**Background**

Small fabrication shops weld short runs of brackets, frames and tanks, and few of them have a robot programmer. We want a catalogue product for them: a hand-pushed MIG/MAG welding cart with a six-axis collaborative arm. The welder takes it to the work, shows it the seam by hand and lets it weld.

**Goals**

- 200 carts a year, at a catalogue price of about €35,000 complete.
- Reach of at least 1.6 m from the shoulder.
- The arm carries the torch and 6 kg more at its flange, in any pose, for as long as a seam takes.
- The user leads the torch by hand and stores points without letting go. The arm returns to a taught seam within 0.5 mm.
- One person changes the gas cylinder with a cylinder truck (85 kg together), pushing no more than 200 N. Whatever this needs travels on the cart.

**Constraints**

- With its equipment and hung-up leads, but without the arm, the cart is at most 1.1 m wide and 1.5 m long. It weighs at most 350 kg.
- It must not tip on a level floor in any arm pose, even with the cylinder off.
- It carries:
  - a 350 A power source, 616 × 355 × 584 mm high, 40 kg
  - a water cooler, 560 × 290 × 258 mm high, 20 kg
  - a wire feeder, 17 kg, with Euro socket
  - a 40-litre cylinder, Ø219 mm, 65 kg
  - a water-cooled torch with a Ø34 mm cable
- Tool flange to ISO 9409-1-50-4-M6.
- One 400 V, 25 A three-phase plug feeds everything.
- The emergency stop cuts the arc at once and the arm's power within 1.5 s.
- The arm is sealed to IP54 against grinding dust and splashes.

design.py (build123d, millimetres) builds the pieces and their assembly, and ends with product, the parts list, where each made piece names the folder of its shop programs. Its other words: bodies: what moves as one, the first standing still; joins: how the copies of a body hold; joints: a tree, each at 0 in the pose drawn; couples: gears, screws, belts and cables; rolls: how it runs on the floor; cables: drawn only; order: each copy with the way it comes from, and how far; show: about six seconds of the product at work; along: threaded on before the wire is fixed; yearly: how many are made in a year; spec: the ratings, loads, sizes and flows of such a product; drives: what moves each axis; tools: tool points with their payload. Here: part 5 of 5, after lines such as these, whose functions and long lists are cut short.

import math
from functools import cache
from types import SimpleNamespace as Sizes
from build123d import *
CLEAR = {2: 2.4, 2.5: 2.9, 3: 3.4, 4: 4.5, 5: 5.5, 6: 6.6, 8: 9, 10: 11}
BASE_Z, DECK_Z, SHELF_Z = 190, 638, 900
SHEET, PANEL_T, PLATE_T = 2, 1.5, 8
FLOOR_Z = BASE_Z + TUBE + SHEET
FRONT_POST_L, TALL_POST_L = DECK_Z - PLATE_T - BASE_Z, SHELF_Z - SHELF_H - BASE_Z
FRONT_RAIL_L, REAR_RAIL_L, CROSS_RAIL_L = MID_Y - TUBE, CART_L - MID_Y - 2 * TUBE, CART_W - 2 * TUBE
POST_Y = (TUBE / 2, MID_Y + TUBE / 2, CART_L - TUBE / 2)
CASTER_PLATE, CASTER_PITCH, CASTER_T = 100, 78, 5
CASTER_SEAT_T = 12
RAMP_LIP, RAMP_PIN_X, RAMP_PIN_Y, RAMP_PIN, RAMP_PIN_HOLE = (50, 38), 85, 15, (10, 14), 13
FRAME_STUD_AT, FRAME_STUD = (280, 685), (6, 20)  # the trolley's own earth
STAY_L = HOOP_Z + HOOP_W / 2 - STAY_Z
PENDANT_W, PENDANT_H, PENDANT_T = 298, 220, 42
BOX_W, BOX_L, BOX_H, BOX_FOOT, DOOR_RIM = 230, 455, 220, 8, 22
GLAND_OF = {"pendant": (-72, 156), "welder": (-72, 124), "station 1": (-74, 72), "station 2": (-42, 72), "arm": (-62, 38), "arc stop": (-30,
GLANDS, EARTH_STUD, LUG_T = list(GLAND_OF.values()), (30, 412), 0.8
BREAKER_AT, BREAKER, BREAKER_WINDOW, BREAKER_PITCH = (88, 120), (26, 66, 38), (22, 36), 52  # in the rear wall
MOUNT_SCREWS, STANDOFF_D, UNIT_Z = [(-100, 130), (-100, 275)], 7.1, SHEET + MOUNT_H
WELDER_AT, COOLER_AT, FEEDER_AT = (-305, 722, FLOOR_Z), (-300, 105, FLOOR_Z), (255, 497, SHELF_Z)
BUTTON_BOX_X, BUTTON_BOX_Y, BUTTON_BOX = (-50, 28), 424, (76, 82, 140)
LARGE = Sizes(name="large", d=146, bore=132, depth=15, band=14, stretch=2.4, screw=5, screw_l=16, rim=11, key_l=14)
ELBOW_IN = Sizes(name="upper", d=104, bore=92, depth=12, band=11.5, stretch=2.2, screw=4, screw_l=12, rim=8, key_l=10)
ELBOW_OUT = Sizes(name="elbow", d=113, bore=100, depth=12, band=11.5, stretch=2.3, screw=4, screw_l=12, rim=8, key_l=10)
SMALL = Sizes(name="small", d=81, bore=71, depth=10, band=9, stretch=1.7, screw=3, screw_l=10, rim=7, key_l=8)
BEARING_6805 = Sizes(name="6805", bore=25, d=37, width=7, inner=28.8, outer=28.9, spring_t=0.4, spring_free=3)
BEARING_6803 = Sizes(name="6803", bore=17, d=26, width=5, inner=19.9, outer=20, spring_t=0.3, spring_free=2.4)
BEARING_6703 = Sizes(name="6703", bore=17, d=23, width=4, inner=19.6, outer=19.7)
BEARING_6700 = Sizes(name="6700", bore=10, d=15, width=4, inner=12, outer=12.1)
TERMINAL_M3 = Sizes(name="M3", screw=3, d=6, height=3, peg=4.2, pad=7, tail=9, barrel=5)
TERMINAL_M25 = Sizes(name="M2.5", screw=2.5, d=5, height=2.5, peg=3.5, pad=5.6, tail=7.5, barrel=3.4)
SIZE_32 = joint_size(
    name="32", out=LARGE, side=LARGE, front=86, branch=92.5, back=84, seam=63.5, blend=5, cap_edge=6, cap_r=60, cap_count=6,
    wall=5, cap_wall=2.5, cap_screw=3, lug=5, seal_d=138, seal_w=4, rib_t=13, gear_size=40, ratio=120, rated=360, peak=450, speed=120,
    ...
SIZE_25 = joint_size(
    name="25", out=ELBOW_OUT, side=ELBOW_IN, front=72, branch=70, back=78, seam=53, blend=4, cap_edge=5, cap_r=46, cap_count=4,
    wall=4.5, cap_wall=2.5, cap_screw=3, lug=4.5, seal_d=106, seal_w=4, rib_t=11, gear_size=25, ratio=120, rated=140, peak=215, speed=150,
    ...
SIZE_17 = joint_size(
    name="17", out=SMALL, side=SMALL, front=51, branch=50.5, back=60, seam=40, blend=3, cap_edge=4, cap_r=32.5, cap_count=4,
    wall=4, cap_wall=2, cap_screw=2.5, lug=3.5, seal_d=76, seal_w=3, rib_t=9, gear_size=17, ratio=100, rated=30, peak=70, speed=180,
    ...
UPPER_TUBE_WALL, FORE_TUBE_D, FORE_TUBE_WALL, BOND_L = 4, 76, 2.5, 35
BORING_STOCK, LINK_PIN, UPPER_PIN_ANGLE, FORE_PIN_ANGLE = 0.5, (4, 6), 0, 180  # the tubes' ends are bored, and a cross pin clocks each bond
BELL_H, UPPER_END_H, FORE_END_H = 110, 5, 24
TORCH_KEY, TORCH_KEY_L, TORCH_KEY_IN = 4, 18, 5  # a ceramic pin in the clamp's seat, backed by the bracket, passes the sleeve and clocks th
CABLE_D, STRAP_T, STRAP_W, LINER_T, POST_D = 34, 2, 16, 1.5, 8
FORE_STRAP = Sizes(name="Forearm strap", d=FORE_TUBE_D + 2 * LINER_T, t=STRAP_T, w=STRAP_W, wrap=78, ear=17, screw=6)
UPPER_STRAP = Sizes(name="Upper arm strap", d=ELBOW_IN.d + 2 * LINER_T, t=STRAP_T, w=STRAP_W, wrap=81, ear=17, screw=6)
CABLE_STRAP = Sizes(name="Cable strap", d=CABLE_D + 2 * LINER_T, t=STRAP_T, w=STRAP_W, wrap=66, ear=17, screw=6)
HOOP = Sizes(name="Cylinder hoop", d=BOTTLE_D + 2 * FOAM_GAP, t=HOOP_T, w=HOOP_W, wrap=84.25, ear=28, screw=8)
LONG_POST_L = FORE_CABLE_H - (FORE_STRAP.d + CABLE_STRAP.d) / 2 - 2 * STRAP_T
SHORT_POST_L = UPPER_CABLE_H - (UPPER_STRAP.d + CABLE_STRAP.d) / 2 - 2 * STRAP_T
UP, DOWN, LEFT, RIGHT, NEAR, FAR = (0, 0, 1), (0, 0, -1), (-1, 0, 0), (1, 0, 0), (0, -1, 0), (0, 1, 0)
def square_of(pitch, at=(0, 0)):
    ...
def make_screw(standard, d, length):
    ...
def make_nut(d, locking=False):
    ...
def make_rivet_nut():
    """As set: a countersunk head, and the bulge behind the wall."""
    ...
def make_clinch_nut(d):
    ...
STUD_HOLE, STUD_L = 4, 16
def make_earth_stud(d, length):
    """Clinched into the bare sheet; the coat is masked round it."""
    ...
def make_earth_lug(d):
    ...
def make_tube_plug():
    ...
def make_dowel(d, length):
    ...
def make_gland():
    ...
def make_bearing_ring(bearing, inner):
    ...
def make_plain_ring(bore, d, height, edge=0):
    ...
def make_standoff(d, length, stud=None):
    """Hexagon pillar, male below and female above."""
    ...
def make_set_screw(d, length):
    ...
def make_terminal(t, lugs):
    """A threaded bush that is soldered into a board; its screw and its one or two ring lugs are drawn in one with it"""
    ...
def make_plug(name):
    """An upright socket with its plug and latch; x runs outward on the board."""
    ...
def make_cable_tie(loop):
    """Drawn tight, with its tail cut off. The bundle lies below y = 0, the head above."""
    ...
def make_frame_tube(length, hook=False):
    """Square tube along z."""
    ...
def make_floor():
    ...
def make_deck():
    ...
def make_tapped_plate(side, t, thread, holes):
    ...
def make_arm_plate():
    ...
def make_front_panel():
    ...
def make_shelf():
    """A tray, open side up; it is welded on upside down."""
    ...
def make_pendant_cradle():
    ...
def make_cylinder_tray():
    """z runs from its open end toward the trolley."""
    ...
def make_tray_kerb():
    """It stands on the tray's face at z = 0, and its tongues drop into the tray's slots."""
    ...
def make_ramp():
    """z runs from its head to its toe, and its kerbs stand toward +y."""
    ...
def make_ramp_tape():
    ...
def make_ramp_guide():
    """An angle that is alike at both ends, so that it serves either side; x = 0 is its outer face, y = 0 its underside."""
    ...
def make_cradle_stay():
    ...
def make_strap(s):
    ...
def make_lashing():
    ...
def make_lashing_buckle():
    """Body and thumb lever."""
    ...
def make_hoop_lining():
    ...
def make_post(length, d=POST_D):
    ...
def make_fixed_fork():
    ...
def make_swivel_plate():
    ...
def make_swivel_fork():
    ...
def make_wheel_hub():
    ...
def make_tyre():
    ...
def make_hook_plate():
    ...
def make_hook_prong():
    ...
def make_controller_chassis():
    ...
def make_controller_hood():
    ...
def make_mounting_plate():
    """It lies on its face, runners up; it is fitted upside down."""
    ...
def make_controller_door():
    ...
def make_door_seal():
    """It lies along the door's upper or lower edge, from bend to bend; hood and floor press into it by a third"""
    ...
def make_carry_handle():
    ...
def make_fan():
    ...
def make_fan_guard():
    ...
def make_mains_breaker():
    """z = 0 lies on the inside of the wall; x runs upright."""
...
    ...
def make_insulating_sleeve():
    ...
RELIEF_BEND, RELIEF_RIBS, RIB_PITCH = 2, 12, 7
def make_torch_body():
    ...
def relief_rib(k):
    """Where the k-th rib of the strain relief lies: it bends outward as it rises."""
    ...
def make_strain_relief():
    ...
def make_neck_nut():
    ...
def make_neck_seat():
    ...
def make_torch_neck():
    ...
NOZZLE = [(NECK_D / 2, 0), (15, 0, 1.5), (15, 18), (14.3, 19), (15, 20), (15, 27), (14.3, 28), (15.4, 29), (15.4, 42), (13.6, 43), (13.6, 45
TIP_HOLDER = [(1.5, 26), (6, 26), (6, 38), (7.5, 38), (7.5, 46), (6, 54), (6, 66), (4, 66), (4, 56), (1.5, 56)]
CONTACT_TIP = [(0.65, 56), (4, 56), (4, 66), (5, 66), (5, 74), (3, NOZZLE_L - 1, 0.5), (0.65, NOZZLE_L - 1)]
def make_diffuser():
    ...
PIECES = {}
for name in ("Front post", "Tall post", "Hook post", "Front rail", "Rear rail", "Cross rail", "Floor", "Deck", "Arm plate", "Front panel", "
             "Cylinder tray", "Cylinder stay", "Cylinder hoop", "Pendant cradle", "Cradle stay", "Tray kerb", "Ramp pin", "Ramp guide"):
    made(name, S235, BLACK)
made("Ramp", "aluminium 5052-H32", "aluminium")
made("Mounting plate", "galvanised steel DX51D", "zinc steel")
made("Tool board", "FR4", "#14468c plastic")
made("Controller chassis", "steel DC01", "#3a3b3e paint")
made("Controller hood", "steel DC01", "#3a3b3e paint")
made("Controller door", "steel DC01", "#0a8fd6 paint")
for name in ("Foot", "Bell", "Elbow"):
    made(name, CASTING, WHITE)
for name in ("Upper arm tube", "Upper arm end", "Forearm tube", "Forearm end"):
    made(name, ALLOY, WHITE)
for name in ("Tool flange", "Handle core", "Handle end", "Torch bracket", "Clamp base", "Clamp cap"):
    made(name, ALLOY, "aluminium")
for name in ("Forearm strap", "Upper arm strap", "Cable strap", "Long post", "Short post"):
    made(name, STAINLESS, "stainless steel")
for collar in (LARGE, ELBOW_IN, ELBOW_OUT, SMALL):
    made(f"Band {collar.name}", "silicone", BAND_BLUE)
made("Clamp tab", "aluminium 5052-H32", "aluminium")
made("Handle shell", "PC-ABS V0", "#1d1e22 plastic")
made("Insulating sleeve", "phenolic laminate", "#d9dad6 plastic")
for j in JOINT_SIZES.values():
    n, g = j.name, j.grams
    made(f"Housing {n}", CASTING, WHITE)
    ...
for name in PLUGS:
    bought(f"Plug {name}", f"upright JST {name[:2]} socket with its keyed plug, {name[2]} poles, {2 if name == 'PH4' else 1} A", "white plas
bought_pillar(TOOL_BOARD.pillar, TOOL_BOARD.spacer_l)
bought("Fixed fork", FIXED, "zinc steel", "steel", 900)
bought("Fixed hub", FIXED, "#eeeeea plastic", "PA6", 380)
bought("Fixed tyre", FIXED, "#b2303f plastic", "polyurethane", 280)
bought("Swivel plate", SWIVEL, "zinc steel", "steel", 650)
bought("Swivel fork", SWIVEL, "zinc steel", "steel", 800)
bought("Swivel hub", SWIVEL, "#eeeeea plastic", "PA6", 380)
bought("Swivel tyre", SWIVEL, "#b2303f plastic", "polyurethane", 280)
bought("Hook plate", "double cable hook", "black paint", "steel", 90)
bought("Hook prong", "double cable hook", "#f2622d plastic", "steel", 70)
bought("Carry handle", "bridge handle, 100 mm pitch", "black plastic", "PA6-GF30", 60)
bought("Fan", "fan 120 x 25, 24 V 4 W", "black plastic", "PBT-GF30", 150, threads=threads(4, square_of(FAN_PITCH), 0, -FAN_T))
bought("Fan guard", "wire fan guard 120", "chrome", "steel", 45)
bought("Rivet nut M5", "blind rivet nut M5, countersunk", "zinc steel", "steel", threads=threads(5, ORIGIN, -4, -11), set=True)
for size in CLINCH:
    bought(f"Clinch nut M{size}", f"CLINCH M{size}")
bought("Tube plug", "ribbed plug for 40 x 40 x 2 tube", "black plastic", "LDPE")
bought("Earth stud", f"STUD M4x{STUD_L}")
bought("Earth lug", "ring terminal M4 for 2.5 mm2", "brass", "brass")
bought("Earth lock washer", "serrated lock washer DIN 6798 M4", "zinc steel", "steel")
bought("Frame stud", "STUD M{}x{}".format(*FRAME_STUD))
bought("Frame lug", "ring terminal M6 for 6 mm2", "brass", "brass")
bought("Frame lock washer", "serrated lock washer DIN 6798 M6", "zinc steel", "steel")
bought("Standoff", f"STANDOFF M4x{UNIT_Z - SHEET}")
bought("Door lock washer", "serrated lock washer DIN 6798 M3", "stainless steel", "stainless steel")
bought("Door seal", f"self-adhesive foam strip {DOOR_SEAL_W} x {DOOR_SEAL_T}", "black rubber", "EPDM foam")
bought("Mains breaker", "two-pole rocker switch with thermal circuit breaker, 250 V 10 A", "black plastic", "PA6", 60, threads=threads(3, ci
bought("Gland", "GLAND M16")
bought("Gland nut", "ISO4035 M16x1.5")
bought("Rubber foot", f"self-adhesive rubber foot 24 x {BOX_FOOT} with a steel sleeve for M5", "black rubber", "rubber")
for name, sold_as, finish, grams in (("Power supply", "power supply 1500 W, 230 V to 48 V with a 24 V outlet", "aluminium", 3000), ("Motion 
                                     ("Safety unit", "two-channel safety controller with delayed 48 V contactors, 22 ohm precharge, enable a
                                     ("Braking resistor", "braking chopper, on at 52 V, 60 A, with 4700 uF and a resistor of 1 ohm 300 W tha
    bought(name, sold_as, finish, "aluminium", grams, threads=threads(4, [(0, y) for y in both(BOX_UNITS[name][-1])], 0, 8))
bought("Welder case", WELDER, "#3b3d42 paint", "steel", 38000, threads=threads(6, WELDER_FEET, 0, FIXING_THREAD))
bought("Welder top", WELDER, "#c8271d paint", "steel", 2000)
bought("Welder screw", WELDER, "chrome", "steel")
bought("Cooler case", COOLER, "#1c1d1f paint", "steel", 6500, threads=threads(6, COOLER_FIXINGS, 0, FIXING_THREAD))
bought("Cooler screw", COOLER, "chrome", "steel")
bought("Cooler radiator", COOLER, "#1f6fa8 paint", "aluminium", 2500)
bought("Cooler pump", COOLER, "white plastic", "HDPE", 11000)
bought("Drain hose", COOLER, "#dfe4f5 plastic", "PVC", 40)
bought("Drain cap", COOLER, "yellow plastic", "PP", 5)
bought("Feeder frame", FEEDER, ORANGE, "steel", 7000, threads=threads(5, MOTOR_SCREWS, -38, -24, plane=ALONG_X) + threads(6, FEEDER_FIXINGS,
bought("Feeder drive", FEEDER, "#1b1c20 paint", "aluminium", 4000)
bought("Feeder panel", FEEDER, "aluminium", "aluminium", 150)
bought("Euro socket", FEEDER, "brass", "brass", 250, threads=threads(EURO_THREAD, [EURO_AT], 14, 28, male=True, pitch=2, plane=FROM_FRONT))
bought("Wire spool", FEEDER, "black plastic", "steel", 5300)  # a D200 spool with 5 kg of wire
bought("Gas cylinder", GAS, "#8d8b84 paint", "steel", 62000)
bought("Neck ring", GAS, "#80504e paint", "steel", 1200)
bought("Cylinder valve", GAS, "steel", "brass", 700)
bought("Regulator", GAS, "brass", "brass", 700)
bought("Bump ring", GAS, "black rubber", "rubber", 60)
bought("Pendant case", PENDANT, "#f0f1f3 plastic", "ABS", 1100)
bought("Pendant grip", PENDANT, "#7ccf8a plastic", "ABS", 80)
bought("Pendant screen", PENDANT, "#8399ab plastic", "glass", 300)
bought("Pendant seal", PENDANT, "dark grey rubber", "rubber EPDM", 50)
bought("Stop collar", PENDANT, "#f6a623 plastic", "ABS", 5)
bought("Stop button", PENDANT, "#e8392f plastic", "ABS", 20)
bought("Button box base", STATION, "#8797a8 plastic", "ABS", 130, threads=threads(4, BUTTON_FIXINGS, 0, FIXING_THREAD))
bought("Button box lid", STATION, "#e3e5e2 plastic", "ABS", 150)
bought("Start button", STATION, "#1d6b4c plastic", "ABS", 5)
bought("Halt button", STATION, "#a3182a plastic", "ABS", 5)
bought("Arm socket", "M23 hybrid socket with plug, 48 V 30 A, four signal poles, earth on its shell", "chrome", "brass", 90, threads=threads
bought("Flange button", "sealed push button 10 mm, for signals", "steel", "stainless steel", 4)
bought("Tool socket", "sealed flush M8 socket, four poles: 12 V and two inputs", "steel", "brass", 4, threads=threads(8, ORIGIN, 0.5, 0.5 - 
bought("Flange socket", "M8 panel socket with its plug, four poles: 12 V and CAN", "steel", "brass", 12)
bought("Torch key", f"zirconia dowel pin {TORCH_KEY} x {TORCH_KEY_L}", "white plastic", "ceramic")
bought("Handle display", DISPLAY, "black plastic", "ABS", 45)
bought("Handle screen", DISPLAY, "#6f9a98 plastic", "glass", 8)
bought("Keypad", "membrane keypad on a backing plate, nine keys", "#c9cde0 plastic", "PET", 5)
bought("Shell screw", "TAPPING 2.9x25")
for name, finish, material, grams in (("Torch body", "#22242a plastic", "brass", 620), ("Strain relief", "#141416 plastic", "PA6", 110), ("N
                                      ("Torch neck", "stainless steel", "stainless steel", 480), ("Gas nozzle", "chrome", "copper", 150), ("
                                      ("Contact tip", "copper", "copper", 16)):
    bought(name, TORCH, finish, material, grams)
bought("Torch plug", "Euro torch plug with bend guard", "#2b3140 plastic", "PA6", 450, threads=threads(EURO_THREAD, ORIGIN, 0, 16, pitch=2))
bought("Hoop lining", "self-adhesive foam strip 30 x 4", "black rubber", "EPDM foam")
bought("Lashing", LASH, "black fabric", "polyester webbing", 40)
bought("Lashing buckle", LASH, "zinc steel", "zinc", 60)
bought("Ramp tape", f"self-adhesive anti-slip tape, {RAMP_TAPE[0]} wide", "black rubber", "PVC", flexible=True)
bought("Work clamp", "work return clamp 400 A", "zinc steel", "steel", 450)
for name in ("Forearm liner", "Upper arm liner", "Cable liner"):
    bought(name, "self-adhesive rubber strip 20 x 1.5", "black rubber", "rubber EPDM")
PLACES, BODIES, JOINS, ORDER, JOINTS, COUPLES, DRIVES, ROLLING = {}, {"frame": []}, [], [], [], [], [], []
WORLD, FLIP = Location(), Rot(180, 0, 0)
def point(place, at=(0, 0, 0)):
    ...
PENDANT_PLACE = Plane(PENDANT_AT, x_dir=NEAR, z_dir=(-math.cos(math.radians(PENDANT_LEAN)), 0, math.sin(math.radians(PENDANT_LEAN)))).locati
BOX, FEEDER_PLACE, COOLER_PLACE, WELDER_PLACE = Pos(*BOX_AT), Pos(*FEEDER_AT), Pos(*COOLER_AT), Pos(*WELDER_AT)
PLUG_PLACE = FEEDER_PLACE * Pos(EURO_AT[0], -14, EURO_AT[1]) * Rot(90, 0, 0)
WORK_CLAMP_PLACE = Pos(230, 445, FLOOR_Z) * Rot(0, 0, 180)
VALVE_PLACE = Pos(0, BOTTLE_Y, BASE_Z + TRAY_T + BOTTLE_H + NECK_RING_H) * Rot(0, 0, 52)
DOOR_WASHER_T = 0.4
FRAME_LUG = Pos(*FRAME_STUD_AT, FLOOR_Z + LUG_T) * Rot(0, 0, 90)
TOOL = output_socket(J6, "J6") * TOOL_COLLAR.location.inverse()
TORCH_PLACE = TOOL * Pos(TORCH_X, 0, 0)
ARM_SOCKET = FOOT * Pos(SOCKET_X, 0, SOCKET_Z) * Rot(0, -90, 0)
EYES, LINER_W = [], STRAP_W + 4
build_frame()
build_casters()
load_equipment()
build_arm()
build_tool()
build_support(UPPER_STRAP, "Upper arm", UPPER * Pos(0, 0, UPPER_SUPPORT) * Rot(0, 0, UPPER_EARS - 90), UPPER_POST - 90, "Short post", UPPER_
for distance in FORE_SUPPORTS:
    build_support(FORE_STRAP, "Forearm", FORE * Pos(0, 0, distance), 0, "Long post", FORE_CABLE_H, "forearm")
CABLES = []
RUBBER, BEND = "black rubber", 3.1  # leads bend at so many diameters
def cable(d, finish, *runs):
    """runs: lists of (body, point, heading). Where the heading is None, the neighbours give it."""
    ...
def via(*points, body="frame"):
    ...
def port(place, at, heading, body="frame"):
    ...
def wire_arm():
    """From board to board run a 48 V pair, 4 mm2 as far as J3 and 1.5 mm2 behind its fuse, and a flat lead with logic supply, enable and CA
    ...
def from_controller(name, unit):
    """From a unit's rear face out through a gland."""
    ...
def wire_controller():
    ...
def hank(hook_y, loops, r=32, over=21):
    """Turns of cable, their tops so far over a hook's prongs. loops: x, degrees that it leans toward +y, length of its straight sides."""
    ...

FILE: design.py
def wire_trolley():
    floor, deck, shelf, over = FLOOR_Z + 3.5, DECK_Z + 5.5, SHELF_Z + 3, FLOOR_Z + WELDER_H + 10
    cable(5, "green rubber", port(FRAME_LUG, (0, -24, 3.3), NEAR), port(WORLD, (WELDER_AT[0] + WELDER_L + 28, FRAME_STUD_AT[1], FLOOR_Z + 45), UP), port(WELDER_PLACE, (WELDER_L + 5, WELDER_EARTH[0], WELDER_EARTH[1] - 5), UP))
    cable(10, RUBBER, from_controller("arm", "Safety unit"), port(WORLD, (-283, 1012, 906), DOWN), port(WORLD, (-283, 960, over), NEAR), port(WORLD, (-10, 556, over), NEAR), port(WORLD, (-10, 522, over - 34), DOWN),
          via((-40, 524, 700), (-190, 524, deck + 18), (-277, 500, deck + 8), (-320, 425, deck), (-316, 320, deck), (-250, 215, deck), (-175, 160, deck + 12)), port(ARM_SOCKET, (0, 0, 34), DOWN))
    for k, x in enumerate(BUTTON_BOX_X):
        lane, gland = -100 + 8 * k, Pos(x, BUTTON_BOX_Y + BUTTON_GLAND_Y, DECK_Z + BUTTON_BOX[2] + BUTTON_GLAND_H - 4)
        cable(5, RUBBER, from_controller(f"station {k + 1}", "Safety unit"), via((-265 + 20 * k, 1022 - 14 * k, 972), (-170, 1012 - 14 * k, 935)), port(WORLD, (lane, 910, shelf), NEAR), port(WORLD, (lane, 560, shelf), NEAR),
              via((x - 26, 478, shelf + 8), (x - 8, 446, 872)), port(gland, (0, 0, 0), DOWN))
    cable(8, RUBBER, from_controller("pendant", "Motion computer"), via((-314, 1004, 1030), (-335, 1012, 950), (-345, 1005, 820), (-362, 975, 640)), port(WORLD, (-372, 935, 530), NEAR), port(WORLD, (-378, 900, 570), UP),
          hank(POST_Y[2], [(-386, 4, 180), (-396, 12, 190), (-406, 32, 285)]), via((-412, 965, 630), (-436, 950, 715)), port(PENDANT_PLACE, (-PENDANT_W / 2, -165, -PENDANT_T / 2), RIGHT))
    cable(8, RUBBER, port(BOX, (BREAKER_AT[0], BOX_L - 30, BREAKER_AT[1] - BREAKER[1] / 2), DOWN), port(BOX, (MAINS_X, BOX_L - 12, MAINS_Z), FAR), port(BOX, (MAINS_X, BOX_L + 25, MAINS_Z), FAR), port(WORLD, (-185, 1006, 910), DOWN), via((-270, 995, 770), (-335, 985, 715), (-372, 930, 785)), port(WORLD, (-362, 850, 745), NEAR), port(WELDER_PLACE, (-16, 100, 470), RIGHT))
    cable(6, "grey rubber", from_controller("welder", "Motion computer"), port(WORLD, (-268, 1002, 985), DOWN), via((-300, 992, 860), (-350, 975, 830), (-372, 915, 815), (-362, 845, 765)), port(WELDER_PLACE, (0, 90, 510), RIGHT))
    cable(6, "yellow rubber", from_controller("arc stop", "Safety unit"), port(WORLD, (-262, 1030, 915), DOWN), via((-300, 1012, 855), (-358, 985, 840), (-385, 915, 795), (-377, 850, 760)), port(WELDER_PLACE, (0, 72, 515), RIGHT))
    cable(10, RUBBER, port(WELDER_PLACE, (-16, 100, 205), LEFT), via((-358, 790, 480), (-350, 720, 590), (-360, 620, 600)), port(WORLD, (-372, 520, 560), NEAR), port(WORLD, (-378, 479, 610), UP),
          hank(POST_Y[1], [(-386, -11, 115), (-398, -7, 100), (-410, 14, 110)])[:-3], via((-362, 530, 508)))
    cable(6, RUBBER, port(COOLER_PLACE, (-12, 31, 203), LEFT), via((-338, 128, 418), (-334, 100, 360), (-290, 80, 275)), port(WORLD, (-200, 80, floor), RIGHT), port(WORLD, (230, 80, floor), RIGHT),
          port(WORLD, (290, 140, floor), FAR), port(WORLD, (290, 500, floor), FAR), via((294, 575, 268)),
          port(WELDER_PLACE, (WELDER_L - 15, -130, WELDER_LEG), UP))


WELD_LEAD_D = 16  # 70 mm2

def wire_welding():
    loops = ([(336, 335, 930), (338, 345, 810), (290, 400, 762), (232, 440, 815), (190, 425, 930)], [(322, 452, 925), (352, 452, 835), (324, 442, 790), (294, 438, 835), (290, 432, 925)])
    for finish, along, loop, (x, z), lane in zip(("#55585e rubber", "#1f3f77 rubber"), (120, 60), loops, WATER_AT, (0, 12)):  # water back and out: torch, feeder, cooler
        cable(7, finish, port(PLUG_PLACE, (16, -12, along), (1, -0.6, 0)), via(*loop), port(FEEDER_PLACE, (x, -24, z), NEAR))
        cable(8, finish, port(FEEDER_PLACE, (lane - 24, FEED_BOX[1], 40), FAR), via((231 + lane, 880, 938), (250 + lane, 1000, 922), (320 + lane, 1050, 810), (385 + lane, 1000, 610), (415 + lane, 880, 400), (420 + lane, 640, 340), (375 + lane, 400 + lane, 385)),
              port(COOLER_PLACE, (COOLER_L, 200 + 3 * lane, 200), LEFT))
    cable(5, "grey rubber", port(COOLER_PLACE, (COOLER_L, 260, 110), RIGHT), port(WORLD, (292, 400, 325), FAR), via((280, 520, 275)), port(WELDER_PLACE, (WELDER_L - 40, -155, WELDER_LEG), UP))  # flow switch
    cable(WELD_LEAD_D, RUBBER, port(FEEDER_PLACE, (20, FEED_BOX[1], 40), FAR), via((278, 880, 938), (286, 975, 928), (310, 1025, 840), (355, 1005, 660), (398, 905, 470)), port(WORLD, (385, 830, 410), (-1, -0.8, -0.3)), port(WELDER_PLACE, (WELDER_L + 16, 90, 170), LEFT))
    cable(9, RUBBER, port(FEEDER_PLACE, (40, FEED_BOX[1], 40), FAR), via((300, 880, 936), (312, 970, 925), (335, 1005, 850), (368, 975, 700), (378, 850, 510)), port(WELDER_PLACE, (WELDER_L, 40, 260), LEFT))
    cable(WELD_LEAD_D, RUBBER, port(WELDER_PLACE, (WELDER_L + 16, -90, 170), RIGHT), port(WORLD, (380, 575, 405), NEAR), via((378, 450, 480)),
          hank(POST_Y[1], [(379, 4, 60), (395, 10, 70), (411, 0, 50)], 100, 18)[:-1], hank(POST_Y[1], [(403, 14, 60), (387, 6, 60)], 114, 32)[:-3],
          via((404, 610, 440), (385, 510, 310), (310, 420, 250)), port(WORK_CLAMP_PLACE, (0, 27, 15), RIGHT))
    cable(9, "#1f3f77 rubber", port(VALVE_PLACE, (95, 0, -12), DOWN), via((85, 1180, 1400), (120, 1160, 1150), (200, 1060, 960), (258, 920, 925)), port(FEEDER_PLACE, (0, FEED_BOX[1], 40), NEAR))
    relief = TORCH_PLACE * relief_rib(RELIEF_RIBS).location
    eyes = [port(eye, (0, 0, 0), UP, body) for eye, body in zip(EYES, ("upper arm", "forearm", "forearm"))]
    cable(CABLE_D, "#26282c rubber", port(PLUG_PLACE, (0, 0, PLUG_L), UP), via((293, 209, 996), (347, 140, 905), (440, 178, 700), (440, 130, 548), (400, 25, 497), (358, -73, 524)),
          via((325, -135, 610), (310, -149, 756), (261, -126, 908), body="shoulder"), via((204, -68, 1049), (158, -47, 1210), body="upper arm"), eyes[0], via((180, -69, 1505), (176, -39, 1635), body="upper arm"),
          via((113, 32, 1755), (27, 79, 1823), body="forearm"), eyes[1], eyes[2], via((-662, 145, 1975), (-768, 168, 1997), body="forearm"), via((-861, 173, 2011), (-949, 148, 2005), body="wrist 2"),
          via((-1012, 97, 1962), (-1031, 52, 1897), (-1026, 27, 1828), body="tool"), port(relief, (0, 0, 0), DOWN, "tool"))


MAINS_X, MAINS_Z = GLAND_OF["mains"]
wire_arm()
wire_controller()
wire_trolley()
wire_welding()


def copies(piece, shape):
    return [place * shape for place in PLACES[piece]]


if __name__ == "__main__":
    assembly = Compound(children=[
        *copies("Front post", make_frame_tube(FRONT_POST_L)),  # Front post
        *copies("Cross rail", make_frame_tube(CROSS_RAIL_L)),  # Cross rail
        *copies("Front rail", make_frame_tube(FRONT_RAIL_L)),  # Front rail
        *copies("Hook post", make_frame_tube(TALL_POST_L, hook=True)),  # Hook post
        *copies("Rear rail", make_frame_tube(REAR_RAIL_L)),  # Rear rail
        *copies("Tall post", make_frame_tube(TALL_POST_L)),  # Tall post
        *copies("Floor", make_floor()),  # Floor
        *copies("Frame stud", make_earth_stud(*FRAME_STUD)),  # Frame stud
        *copies("Frame lock washer", make_plain_ring(6.4, 11, LUG_T)),  # Frame lock washer
        *copies("Frame lug", make_earth_lug(FRAME_STUD[0])),  # Frame lug
        *copies("Nut M6", make_nut(6)),  # Nut M6
        *copies("Arm plate", make_arm_plate()),  # Arm plate
        *copies("Front panel", make_front_panel()),  # Front panel
        *copies("Deck", make_deck()),  # Deck
        *copies("Cylinder stay", make_frame_tube(STAY_L)),  # Cylinder stay
        *copies("Shelf", make_shelf()),  # Shelf
        *copies("Cylinder tray", make_cylinder_tray()),  # Cylinder tray
        *copies("Tray kerb", make_tray_kerb()),  # Tray kerb
        *copies("Ramp pin", make_post(RAMP_PIN[1], RAMP_PIN[0])),  # Ramp pin
        *copies("Ramp guide", make_ramp_guide()),  # Ramp guide
        *copies("Cylinder hoop", make_strap(HOOP)),  # Cylinder hoop
        *copies("Cradle stay", make_cradle_stay()),  # Cradle stay
        *copies("Pendant cradle", make_pendant_cradle()),  # Pendant cradle
        *copies("Caster plate", make_tapped_plate(CASTER_PLATE, CASTER_SEAT_T, 8, square_of(CASTER_PITCH))),  # Caster plate
        *copies("Fixed fork", make_fixed_fork()),  # Fixed fork
        *copies("Fixed hub", make_wheel_hub()),  # Fixed hub
        *copies("Fixed tyre", make_tyre()),  # Fixed tyre
        *copies("Cap screw M8x16", make_screw("ISO4762", 8, 16)),  # Cap screw M8x16
        *copies("Swivel plate", make_swivel_plate()),  # Swivel plate
        *copies("Swivel fork", make_swivel_fork()),  # Swivel fork
        *copies("Swivel hub", make_wheel_hub()),  # Swivel hub
        *copies("Swivel tyre", make_tyre()),  # Swivel tyre
        *copies("Tube plug", make_tube_plug()),  # Tube plug
        *copies("Rivet nut M5", make_rivet_nut()),  # Rivet nut M5
        *copies("Hook plate", make_hook_plate()),  # Hook plate
        *copies("Hook prong", make_hook_prong()),  # Hook prong
        *copies("Button screw M5x16", make_screw("ISO7380", 5, 16)),  # Button screw M5x16
        *copies("Cooler case", make_cooler_case()),  # Cooler case
        *copies("Cooler radiator", make_cooler_radiator()),  # Cooler radiator
        *copies("Cooler pump", make_cooler_pump()),  # Cooler pump
        *copies("Drain hose", make_drain_hose()),  # Drain hose
        *copies("Drain cap", make_drain_cap()),  # Drain cap
        *copies("Cooler screw", make_cooler_screw()),  # Cooler screw
        *copies("Controller chassis", make_controller_chassis()),  # Controller chassis
        *copies("Clinch nut M3", make_clinch_nut(3)),  # Clinch nut M3
        *copies("Controller hood", make_controller_hood()),  # Controller hood
        *copies("Clinch nut M5", make_clinch_nut(5)),  # Clinch nut M5
        *copies("Fan", make_fan()),  # Fan
        *copies("Fan guard", make_fan_guard()),  # Fan guard
        *copies("Button screw M4x12", make_screw("ISO7380", 4, 12)),  # Button screw M4x12
        *copies("Mains breaker", make_mains_breaker()),  # Mains breaker
        *copies("Button screw M3x6", make_screw("ISO7380", 3, 6)),  # Button screw M3x6
        *copies("Gland", make_gland()),  # Gland
        *copies("Gland nut", make_nut(16)),  # Gland nut
        *copies("Standoff", make_plain_ring(4, STANDOFF_D, UNIT_Z - SHEET)),  # Standoff
        *copies("Button screw M5x20", make_screw("ISO7380", 5, 20)),  # Button screw M5x20
        *copies("Mounting plate", make_mounting_plate()),  # Mounting plate
        *copies("Power supply", make_controller_unit("Power supply")),  # Power supply
        *copies("Braking resistor", make_controller_unit("Braking resistor")),  # Braking resistor
        *copies("Safety unit", make_controller_unit("Safety unit")),  # Safety unit
        *copies("Motion computer", make_controller_unit("Motion computer")),  # Motion computer
        *copies("Button screw M4x8", make_screw("ISO7380", 4, 8)),  # Button screw M4x8
        *copies("Earth stud", make_earth_stud(STUD_HOLE, STUD_L)),  # Earth stud
        *copies("Earth lug", make_earth_lug(STUD_HOLE)),  # Earth lug
        *copies("Earth lock washer", make_plain_ring(4.3, 8, LUG_T)),  # Earth lock washer
        *copies("Nut M4", make_nut(4)),  # Nut M4
        *copies("Carry handle", make_carry_handle()),  # Carry handle
        *copies("Cap screw M5x12", make_screw("ISO4762", 5, 12)),  # Cap screw M5x12
        *copies("Controller door", make_controller_door()),  # Controller door
        *copies("Door seal", make_door_seal()),  # Door seal
        *copies("Door lock washer", make_plain_ring(3.2, 6, DOOR_WASHER_T)),  # Door lock washer
        *copies("Rubber foot", make_turned([(CLEAR[5] / 2, -BOX_FOOT), (11, -BOX_FOOT), (12, 0), (CLEAR[5] / 2, 0)])),  # Rubber foot
        *copies("Feeder frame", make_feeder_frame()),  # Feeder frame
        *copies("Feeder drive", make_feeder_drive()),  # Feeder drive
        *copies("Feeder panel", make_feeder_panel()),  # Feeder panel
        *copies("Euro socket", make_euro_socket()),  # Euro socket
        *copies("Wire spool", make_wire_spool()),  # Wire spool
        *copies("Button screw M5x35", make_screw("ISO7380", 5, 35)),  # Button screw M5x35
        *copies("Button screw M6x10", make_screw("ISO7380", 6, 10)),  # Button screw M6x10
        *copies("Welder case", make_welder_case()),  # Welder case
        *copies("Welder top", make_welder_top()),  # Welder top
        *copies("Welder screw", make_cooler_screw()),  # Welder screw
        *copies("Torch plug", make_torch_plug()),  # Torch plug
        *copies("Work clamp", make_work_clamp()),  # Work clamp
        *copies("Button box base", make_button_box_base()),  # Button box base
        *copies("Button box lid", make_button_box_lid()),  # Button box lid
        *copies("Start button", make_plain_ring(0, 23, 5, 1)),  # Start button
        *copies("Halt button", make_plain_ring(0, 23, 5, 1)),  # Halt button
        *copies("Button screw M4x16", make_screw("ISO7380", 4, 16)),  # Button screw M4x16
        *copies("Pendant case", make_pendant_case()),  # Pendant case
        *copies("Pendant grip", make_pendant_grip()),  # Pendant grip
        *copies("Pendant seal", make_pendant_seal()),  # Pendant seal
        *copies("Pendant screen", make_slab(SCREEN_X, SCREEN_Y, (-2, -1))),  # Pendant screen
        *copies("Stop collar", make_plain_ring(0, 40, 2)),  # Stop collar
        *copies("Stop button", make_stop_button()),  # Stop button
        *copies("Hoop lining", make_hoop_lining()),  # Hoop lining
        *copies("Gas cylinder", make_gas_bottle()),  # Gas cylinder
        *copies("Neck ring", make_neck_ring()),  # Neck ring
        *copies("Bump ring", make_bump_ring()),  # Bump ring
        *copies("Cylinder valve", make_cylinder_valve()),  # Cylinder valve
        *copies("Regulator", make_regulator()),  # Regulator
        *copies("Lashing", make_lashing()),  # Lashing
        *copies("Lashing buckle", make_lashing_buckle()),  # Lashing buckle
        *copies("Ramp", make_ramp()),  # Ramp
        *copies("Ramp tape", make_ramp_tape()),  # Ramp tape
        *copies("Cap screw M8x20", make_screw("ISO4762", 8, 20)),  # Cap screw M8x20
        *copies("Lock nut M8", make_nut(8, locking=True)),  # Lock nut M8
        *copies("Dowel 8x24", make_dowel(8, 24)),  # Dowel 8x24
        *copies("Foot", make_foot()),  # Foot
        *copies("Cap screw M10x35", make_screw("ISO4762", 10, 35)),  # Cap screw M10x35
        *copies("Arm socket", make_arm_socket()),  # Arm socket
        *copies("Housing 32", make_housing(SIZE_32)),  # Housing 32
        *copies("Motor housing 32", make_motor_housing(SIZE_32)),  # Motor housing 32
        *copies("Inner ring 6805", make_bearing_ring(BEARING_6805, inner=True)),  # Inner ring 6805
        *copies("Outer ring 6805", make_bearing_ring(BEARING_6805, inner=False)),  # Outer ring 6805
        *copies("Retainer 6805", make_retainer(SIZE_32)),  # Retainer 6805
        *copies("Countersunk screw M3x8", make_screw("ISO10642", 3, 8)),  # Countersunk screw M3x8
        *copies("Stator 32", make_stator(SIZE_32)),  # Stator 32
        *copies("Rotor shaft 32", make_rotor_shaft(SIZE_32)),  # Rotor shaft 32
        *copies("Rotor magnets 32", make_rotor_magnets(SIZE_32)),  # Rotor magnets 32
        *copies("Brake hub 6805", make_brake_hub(SIZE_32)),  # Brake hub 6805
        *copies("Inner ring 6703", make_bearing_ring(BEARING_6703, inner=True)),  # Inner ring 6703
        *copies("Outer ring 6703", make_bearing_ring(BEARING_6703, inner=False)),  # Outer ring 6703
        *copies("Wave spring 6805", make_wave_spring(SIZE_32)),  # Wave spring 6805
        *copies("End shield 32", make_end_shield(SIZE_32)),  # End shield 32
        *copies("Lead sleeve 32", make_lead_sleeve(SIZE_32)),  # Lead sleeve 32
        *copies("Cap screw M3x16", make_screw("ISO4762", 3, 16)),  # Cap screw M3x16
        *copies("Brake disc 32", make_brake_disc(SIZE_32)),  # Brake disc 32
        *copies("Brake 32", make_brake(SIZE_32)),  # Brake 32
        *copies("Motor encoder ring 32", make_motor_encoder_ring(SIZE_32)),  # Motor encoder ring 32
        *copies("Encoder reader 32", make_encoder_reader(SIZE_32)),  # Encoder reader 32
        *copies("Wave generator 32", make_wave_generator(SIZE_32)),  # Wave generator 32
        *copies("Gear O-ring 32", make_gear_o_ring(SIZE_32)),  # Gear O-ring 32
        *copies("Flexspline 32", make_flexspline(SIZE_32)),  # Flexspline 32
        *copies("Gear ring 32", make_gear_ring(SIZE_32)),  # Gear ring 32
        *copies("Cap screw M5x60", make_screw("ISO4762", 5, 60)),  # Cap screw M5x60
        *copies("Dowel 6x16", make_dowel(6, 16)),  # Dowel 6x16
        *copies("Lip seal 32", make_lip_seal(SIZE_32)),  # Lip seal 32
        *copies("Output flange 32", make_output_flange(SIZE_32)),  # Output flange 32
        *copies("Output tube 32", make_output_tube(SIZE_32)),  # Output tube 32
        *copies("Mouth bush 32", make_mouth_bush(SIZE_32)),  # Mouth bush 32
        *copies("Output encoder ring 32", make_output_encoder_ring(SIZE_32)),  # Output encoder ring 32
        *copies("Drive board 32", make_drive_board(SIZE_32)),  # Drive board 32
        *copies("Lead guard 32", make_lead_guard(SIZE_32)),  # Lead guard 32
        *copies("Bundle tie heavy", make_cable_tie(ties_of(SIZE_32).bundle)),  # Bundle tie heavy
        *copies("Pair tie heavy", make_cable_tie(ties_of(SIZE_32).pair)),  # Pair tie heavy
        *copies("Flat tie", make_cable_tie(ties_of(SIZE_32).flat)),  # Flat tie
        *copies("Set screw M3x6", make_set_screw(3, CODE_SCREW_L)),  # Set screw M3x6
        *copies("Heat spreader 32", make_heat_spreader(SIZE_32)),  # Heat spreader 32
        *copies("Gap pad 32", make_gap_pad(SIZE_32)),  # Gap pad 32
        *copies("Pillar M3x5", make_standoff(3, 5, SIZE_32.stud)),  # Pillar M3x5
        *copies("Terminal M3", make_terminal(TERMINAL_M3, 1)),  # Terminal M3
        *copies("Through terminal M3", make_terminal(TERMINAL_M3, 2)),  # Through terminal M3
        *copies("Plug PH4", make_plug("PH4")),  # Plug PH4
        *copies("Plug GH4", make_plug("GH4")),  # Plug GH4
        *copies("Plug GH2", make_plug("GH2")),  # Plug GH2
        *copies("Plug SH6", make_plug("SH6")),  # Plug SH6
        *copies("Pan screw M3x5", make_screw("ISO7045", 3, 5)),  # Pan screw M3x5
        *copies("Countersunk screw M5x16", make_screw("ISO10642", 5, 16)),  # Countersunk screw M5x16
        *copies("Band large", make_turned(band_section(LARGE))),  # Band large
        *copies("Bell", make_bell()),  # Bell
        *copies("Upper arm tube", make_link_tube(UPPER_TUBE)),  # Upper arm tube
        *copies("Upper arm end", make_tube_end(UPPER_END, ELBOW_IN, UPPER_TUBE, UPPER_END_H)),  # Upper arm end
        *copies("Housing 25", make_housing(SIZE_25)),  # Housing 25
        *copies("Motor housing 25", make_motor_housing(SIZE_25)),  # Motor housing 25
        *copies("Stator 25", make_stator(SIZE_25)),  # Stator 25
        *copies("Rotor shaft 25", make_rotor_shaft(SIZE_25)),  # Rotor shaft 25
        *copies("Rotor magnets 25", make_rotor_magnets(SIZE_25)),  # Rotor magnets 25
        *copies("End shield 25", make_end_shield(SIZE_25)),  # End shield 25
        *copies("Lead sleeve 25", make_lead_sleeve(SIZE_25)),  # Lead sleeve 25
        *copies("Brake disc 25", make_brake_disc(SIZE_25)),  # Brake disc 25
        *copies("Brake 25", make_brake(SIZE_25)),  # Brake 25
        *copies("Cap screw M3x20", make_screw("ISO4762", 3, 20)),  # Cap screw M3x20
        *copies("Motor encoder ring 25", make_motor_encoder_ring(SIZE_25)),  # Motor encoder ring 25
        *copies("Pillar M3x20", make_standoff(3, 20)),  # Pillar M3x20
        *copies("Encoder reader 25", make_encoder_reader(SIZE_25)),  # Encoder reader 25
        *copies("Wave generator 25", make_wave_generator(SIZE_25)),  # Wave generator 25
        *copies("Gear O-ring 25", make_gear_o_ring(SIZE_25)),  # Gear O-ring 25
        *copies("Flexspline 25", make_flexspline(SIZE_25)),  # Flexspline 25
        *copies("Gear ring 25", make_gear_ring(SIZE_25)),  # Gear ring 25
        *copies("Cap screw M4x45", make_screw("ISO4762", 4, 45)),  # Cap screw M4x45
        *copies("Dowel 5x14", make_dowel(5, 14)),  # Dowel 5x14
        *copies("Lip seal 25", make_lip_seal(SIZE_25)),  # Lip seal 25
        *copies("Output flange 25", make_output_flange(SIZE_25)),  # Output flange 25
        *copies("Output tube 25", make_output_tube(SIZE_25)),  # Output tube 25
        *copies("Mouth bush 25", make_mouth_bush(SIZE_25)),  # Mouth bush 25
        *copies("Cap screw M6x16", make_screw("ISO4762", 6, 16)),  # Cap screw M6x16
        *copies("Output encoder ring 25", make_output_encoder_ring(SIZE_25)),  # Output encoder ring 25
        *copies("Drive board 25", make_drive_board(SIZE_25)),  # Drive board 25
        *copies("Lead guard 25", make_lead_guard(SIZE_25)),  # Lead guard 25
        *copies("Heat spreader 25", make_heat_spreader(SIZE_25)),  # Heat spreader 25
        *copies("Gap pad 25", make_gap_pad(SIZE_25)),  # Gap pad 25
        *copies("Dowel 4x10", make_dowel(4, 10)),  # Dowel 4x10
        *copies("Dowel 4x6", make_dowel(*LINK_PIN)),  # Dowel 4x6
        *copies("Countersunk screw M4x12", make_screw("ISO10642", 4, 12)),  # Countersunk screw M4x12
        *copies("Band upper", make_turned(band_section(ELBOW_IN))),  # Band upper
        *copies("Elbow", make_elbow()),  # Elbow
        *copies("Forearm tube", make_link_tube(FORE_TUBE)),  # Forearm tube
        *copies("Forearm end", make_tube_end(FORE_END, SMALL, FORE_TUBE, FORE_END_H)),  # Forearm end
        *copies("Band elbow", make_turned(band_section(ELBOW_OUT))),  # Band elbow
        *copies("Housing 17", make_housing(SIZE_17)),  # Housing 17
        *copies("Motor housing 17", make_motor_housing(SIZE_17)),  # Motor housing 17
        *copies("Inner ring 6803", make_bearing_ring(BEARING_6803, inner=True)),  # Inner ring 6803
        *copies("Outer ring 6803", make_bearing_ring(BEARING_6803, inner=False)),  # Outer ring 6803
        *copies("Retainer 6803", make_retainer(SIZE_17)),  # Retainer 6803
        *copies("Countersunk screw M2x6", make_screw("ISO10642", 2, 6)),  # Countersunk screw M2x6
        *copies("Stator 17", make_stator(SIZE_17)),  # Stator 17
        *copies("Rotor shaft 17", make_rotor_shaft(SIZE_17)),  # Rotor shaft 17
        *copies("Rotor magnets 17", make_rotor_magnets(SIZE_17)),  # Rotor magnets 17
        *copies("Brake hub 6803", make_brake_hub(SIZE_17)),  # Brake hub 6803
        *copies("Inner ring 6700", make_bearing_ring(BEARING_6700, inner=True)),  # Inner ring 6700
        *copies("Outer ring 6700", make_bearing_ring(BEARING_6700, inner=False)),  # Outer ring 6700
        *copies("Wave spring 6803", make_wave_spring(SIZE_17)),  # Wave spring 6803
        *copies("End shield 17", make_end_shield(SIZE_17)),  # End shield 17
        *copies("Lead sleeve 17", make_lead_sleeve(SIZE_17)),  # Lead sleeve 17
        *copies("Cap screw M2x10", make_screw("ISO4762", 2, 10)),  # Cap screw M2x10
        *copies("Brake disc 17", make_brake_disc(SIZE_17)),  # Brake disc 17
        *copies("Brake 17", make_brake(SIZE_17)),  # Brake 17
        *copies("Cap screw M2x16", make_screw("ISO4762", 2, 16)),  # Cap screw M2x16
        *copies("Motor encoder ring 17", make_motor_encoder_ring(SIZE_17)),  # Motor encoder ring 17
        *copies("Pillar M2.5x15", make_standoff(2.5, 15)),  # Pillar M2.5x15
        *copies("Encoder reader 17", make_encoder_reader(SIZE_17)),  # Encoder reader 17
        *copies("Pillar M2.5x6", make_standoff(2.5, 6)),  # Pillar M2.5x6
        *copies("Wave generator 17", make_wave_generator(SIZE_17)),  # Wave generator 17
        *copies("Gear O-ring 17", make_gear_o_ring(SIZE_17)),  # Gear O-ring 17
        *copies("Flexspline 17", make_flexspline(SIZE_17)),  # Flexspline 17
        *copies("Gear ring 17", make_gear_ring(SIZE_17)),  # Gear ring 17
        *copies("Cap screw M3x30", make_screw("ISO4762", 3, 30)),  # Cap screw M3x30
        *copies("Dowel 3x8", make_dowel(3, 8)),  # Dowel 3x8
        *copies("Lip seal 17", make_lip_seal(SIZE_17)),  # Lip seal 17
        *copies("Output flange 17", make_output_flange(SIZE_17)),  # Output flange 17
        *copies("Output tube 17", make_output_tube(SIZE_17)),  # Output tube 17
        *copies("Mouth bush 17", make_mouth_bush(SIZE_17)),  # Mouth bush 17
        *copies("Output encoder ring 17", make_output_encoder_ring(SIZE_17)),  # Output encoder ring 17
        *copies("Drive board 17", make_drive_board(SIZE_17)),  # Drive board 17
        *copies("Lead guard 17", make_lead_guard(SIZE_17)),  # Lead guard 17
        *copies("Bundle tie light", make_cable_tie(ties_of(SIZE_17).bundle)),  # Bundle tie light
        *copies("Pair tie light", make_cable_tie(ties_of(SIZE_17).pair)),  # Pair tie light
        *copies("Set screw M2.5x6", make_set_screw(2.5, CODE_SCREW_L)),  # Set screw M2.5x6
        *copies("Pillar M2.5x8", make_standoff(2.5, 8)),  # Pillar M2.5x8
        *copies("Terminal M2.5", make_terminal(TERMINAL_M25, 1)),  # Terminal M2.5
        *copies("Through terminal M2.5", make_terminal(TERMINAL_M25, 2)),  # Through terminal M2.5
        *copies("Pan screw M2.5x6", make_screw("ISO7045", 2.5, 6)),  # Pan screw M2.5x6
        *copies("Countersunk screw M3x10", make_screw("ISO10642", 3, 10)),  # Countersunk screw M3x10
        *copies("Band small", make_turned(band_section(SMALL))),  # Band small
        *copies("Cap gasket 32", make_cap_gasket(SIZE_32)),  # Cap gasket 32
        *copies("Cap 32", make_cap(SIZE_32)),  # Cap 32
        *copies("Button screw M3x16", make_screw("ISO7380", 3, 16)),  # Button screw M3x16

        *copies("Button screw M3x25", make_screw("ISO7380", 3, 25)),  # Button screw M3x25
        *copies("Button screw M3x35", make_screw("ISO7380", 3, 35)),  # Button screw M3x35
        *copies("Cap gasket 25", make_cap_gasket(SIZE_25)),  # Cap gasket 25
        *copies("Cap 25", make_cap(SIZE_25)),  # Cap 25
        *copies("Cap gasket 17", make_cap_gasket(SIZE_17)),  # Cap gasket 17
        *copies("Cap 17", make_cap(SIZE_17)),  # Cap 17
        *copies("Button screw M2.5x20", make_screw("ISO7380", 2.5, 20)),  # Button screw M2.5x20
        *copies("Button screw M2.5x30", make_screw("ISO7380", 2.5, 30)),  # Button screw M2.5x30
        *copies("Tool flange", make_tool_flange()),  # Tool flange
        *copies("Flange button", make_flange_insert()),  # Flange button
        *copies("Tool socket", make_flange_insert(socket=True)),  # Tool socket
        *copies("Flange socket", make_flange_socket()),  # Flange socket
        *copies("Tool board", make_tool_board()),  # Tool board
        *copies("Handle core", make_handle_core()),  # Handle core
        *copies("Cap screw M6x18", make_screw("ISO4762", 6, 18)),  # Cap screw M6x18
        *copies("Dowel 4x32", make_dowel(4, 32)),  # Dowel 4x32
        *copies("Handle shell", make_handle_shell()),  # Handle shell
        *copies("Handle display", make_handle_display()),  # Handle display
        *copies("Handle screen", make_handle_screen()),  # Handle screen
        *copies("Keypad", make_keypad()),  # Keypad
        *copies("Handle end", make_handle_end()),  # Handle end
        *copies("Shell screw", make_screw("TAPPING", 2.9, 25)),  # Shell screw
        *copies("Torch bracket", make_torch_bracket()),  # Torch bracket
        *copies("Cap screw M6x45", make_screw("ISO4762", 6, 45)),  # Cap screw M6x45
        *copies("Clamp base", make_clamp_base()),  # Clamp base
        *copies("Torch key", make_dowel(TORCH_KEY, TORCH_KEY_L)),  # Torch key
        *copies("Cap screw M5x16", make_screw("ISO4762", 5, 16)),  # Cap screw M5x16
        *copies("Torch body", make_torch_body()),  # Torch body
        *copies("Strain relief", make_strain_relief()),  # Strain relief
        *copies("Insulating sleeve", make_insulating_sleeve()),  # Insulating sleeve
        *copies("Neck seat", make_neck_seat()),  # Neck seat
        *copies("Neck nut", make_neck_nut()),  # Neck nut
        *copies("Torch neck", make_torch_neck()),  # Torch neck
        *copies("Gas nozzle", make_turned(NOZZLE)),  # Gas nozzle
        *copies("Gas diffuser", make_diffuser()),  # Gas diffuser
        *copies("Tip holder", make_turned(TIP_HOLDER)),  # Tip holder
        *copies("Contact tip", make_turned(CONTACT_TIP)),  # Contact tip
        *copies("Clamp cap", make_clamp_cap()),  # Clamp cap
        *copies("Clamp tab", make_clamp_tab()),  # Clamp tab
        *copies("Button screw M3x8", make_screw("ISO7380", 3, 8)),  # Button screw M3x8
        *copies("Cap screw M6x20", make_screw("ISO4762", 6, 20)),  # Cap screw M6x20
        *copies("Upper arm liner", make_plain_ring(ELBOW_IN.d, UPPER_STRAP.d + 0.4, LINER_W)),  # Upper arm liner
        *copies("Upper arm strap", make_strap(UPPER_STRAP)),  # Upper arm strap
        *copies("Short post", make_post(SHORT_POST_L)),  # Short post
        *copies("Cable strap", make_strap(CABLE_STRAP)),  # Cable strap
        *copies("Button screw M6x20", make_screw("ISO7380", 6, 20)),  # Button screw M6x20
        *copies("Lock nut M6", make_nut(6, locking=True)),  # Lock nut M6
        *copies("Cable liner", make_plain_ring(CABLE_D, CABLE_STRAP.d + 0.4, LINER_W)),  # Cable liner
        *copies("Forearm liner", make_plain_ring(FORE_TUBE_D, FORE_STRAP.d + 0.4, LINER_W)),  # Forearm liner
        *copies("Forearm strap", make_strap(FORE_STRAP)),  # Forearm strap
        *copies("Long post", make_post(LONG_POST_L)),  # Long post
    ])

product = {
    "name": "Cobot welding cart",
    "yearly": 200,
    "pieces": PIECES,
    "bodies": BODIES,
    "joins": JOINS,
    # The ranges are the joints' own. Within them the controller keeps the arm off the trolley and the cylinder, the torch off the upper arm, and the wrist from winding up the torch cable.
    "joints": JOINTS,
    "couples": COUPLES,
    "drives": DRIVES,
    "rolls": {"along": NEAR, "wheels": ROLLING},
    # The flange is rated for 10 kg, of which the handle and torch that are drawn, with their share of the cable, take 4.
    "tools": [{"on": "Tool flange-1", "at": point(TOOL), "payload_kg": 6}],
    # Rails. 400 V three-phase, 25 A: the welder's own lead, hung on the near middle hook; its fused 230 V outlets feed controller (8 A) and cooler (1.2 A).
    #   230 V: gland -> two-pole switch with 10 A breaker -> power supply. The earth core has a nut of its own on the chassis' clinched stud, over a toothed washer on bare steel;
    #     from there one lead earths the supply, and one the arm socket's shell, which is screwed into the foot.
    #     The trolley has an M6 stud of its own in its floor, on bare steel, and a 6 mm2 lead from there to the welder's earth bolt.
    #   48 V motors, 31 A: supply -> the safety unit's 25 A fuse and two contactors -> arm cable -> 4 mm2 pair from terminal to terminal at J1, J2 and J3
    #     -> 15 A fuse on J3's board -> 1.5 mm2 pair to J4, J5 and J6 (10 A rated). The computer keeps what the six motors draw under 1.1 kW, and under 300 W while the arc burns.
    #     Braking at peak torque from full speed they give back 2 x 750 + 450 + 3 x 180 W = 2.5 kW. The chopper hangs on the arm's side of fuse and contactors, and its 1 ohm takes 2.7 kW at 52 V.
    #     Before the contactors close, the safety unit charges the chopper's capacitor through its precharge resistor, whose contacts open with theirs.
    #   48 V enable, 1 A: supply -> 2 A fuse -> two more contacts of the safety unit -> the flat lead. It alone feeds the brakes' coils (12, 8 and 4 W) and the gate drivers; no motor can feed it back.
    #   48 V logic, 0.3 A: supply -> 1 A fuse -> the flat lead, unswitched. Each board makes 5 V and 3.3 V of it, so that encoders, CAN and display live through a stop.
    #   24 V, 4 A: power supply -> motion computer, safety unit, fan, pendant and button stations.
    # Each drive board's six MOSFETs drive the motor through its three phase wires (peak 30 A at J1 and J2, 18 A at J3, 7 A at the wrist),
    #   a seventh switches the brake through the blue lead, and the grey lead brings both encoders.
    # Every board has a crystal. CAN ends in 120 ohms at the computer and on the tool board.
    # The tool board reads the flange's two buttons and its side socket, and gives 12 V and CAN to the handle's display through the socket in the flange's middle.
    # Stop: the pendant's mushroom (two channels, yellow lead) goes straight to the safety unit. This at once opens the welder's stop input (yellow cable), which cuts arc, wire feed and gas;
    #   the drives ramp down within their peak torque, and after 1 s at most motor rail and enable rail open: no gate can switch, and all brakes close, whatever the processors do.
    #   A station's red button cuts the arc and asks for the same ramp, with the power left on. To free someone, the pendant closes the enable rail alone and lifts one brake at a time.
    # Weld circuit: welder plus -> 70 mm2 lead -> feeder -> torch cable -> contact tip; work clamp -> 5 m return lead of 70 mm2 on the far hook -> welder minus.
    # Gas: regulator -> hose -> the feeder's valve -> torch cable -> diffuser. Water: cooler -> feeder -> blue hose -> torch, and back by the grey ones.
    #   The cooler's flow switch is wired to the welder, which gives no current while no water comes back.
    "cables": CABLES,
    "order": ORDER,
    "show": [{"move": {"J1": 75, "J3": -25, "J6": 40}, "seconds": 1.5},
             {"move": {"J2": 40, "J3": 10, "J4": 38, "J5": -15}, "seconds": 1.3},
             {"move": {"J1": 110, "J5": 15, "J6": -30}, "seconds": 2.2, "steady": True},
             {"move": {"J1": 180, "J2": 0, "J3": 0, "J4": 0, "J5": 0, "J6": 0}, "seconds": 1.5}],
    "spec": {"grams": 293000, "mates": [["Tool flange-1", "PCD 50"], ["Foot-1", "PCD 170"]]},
}
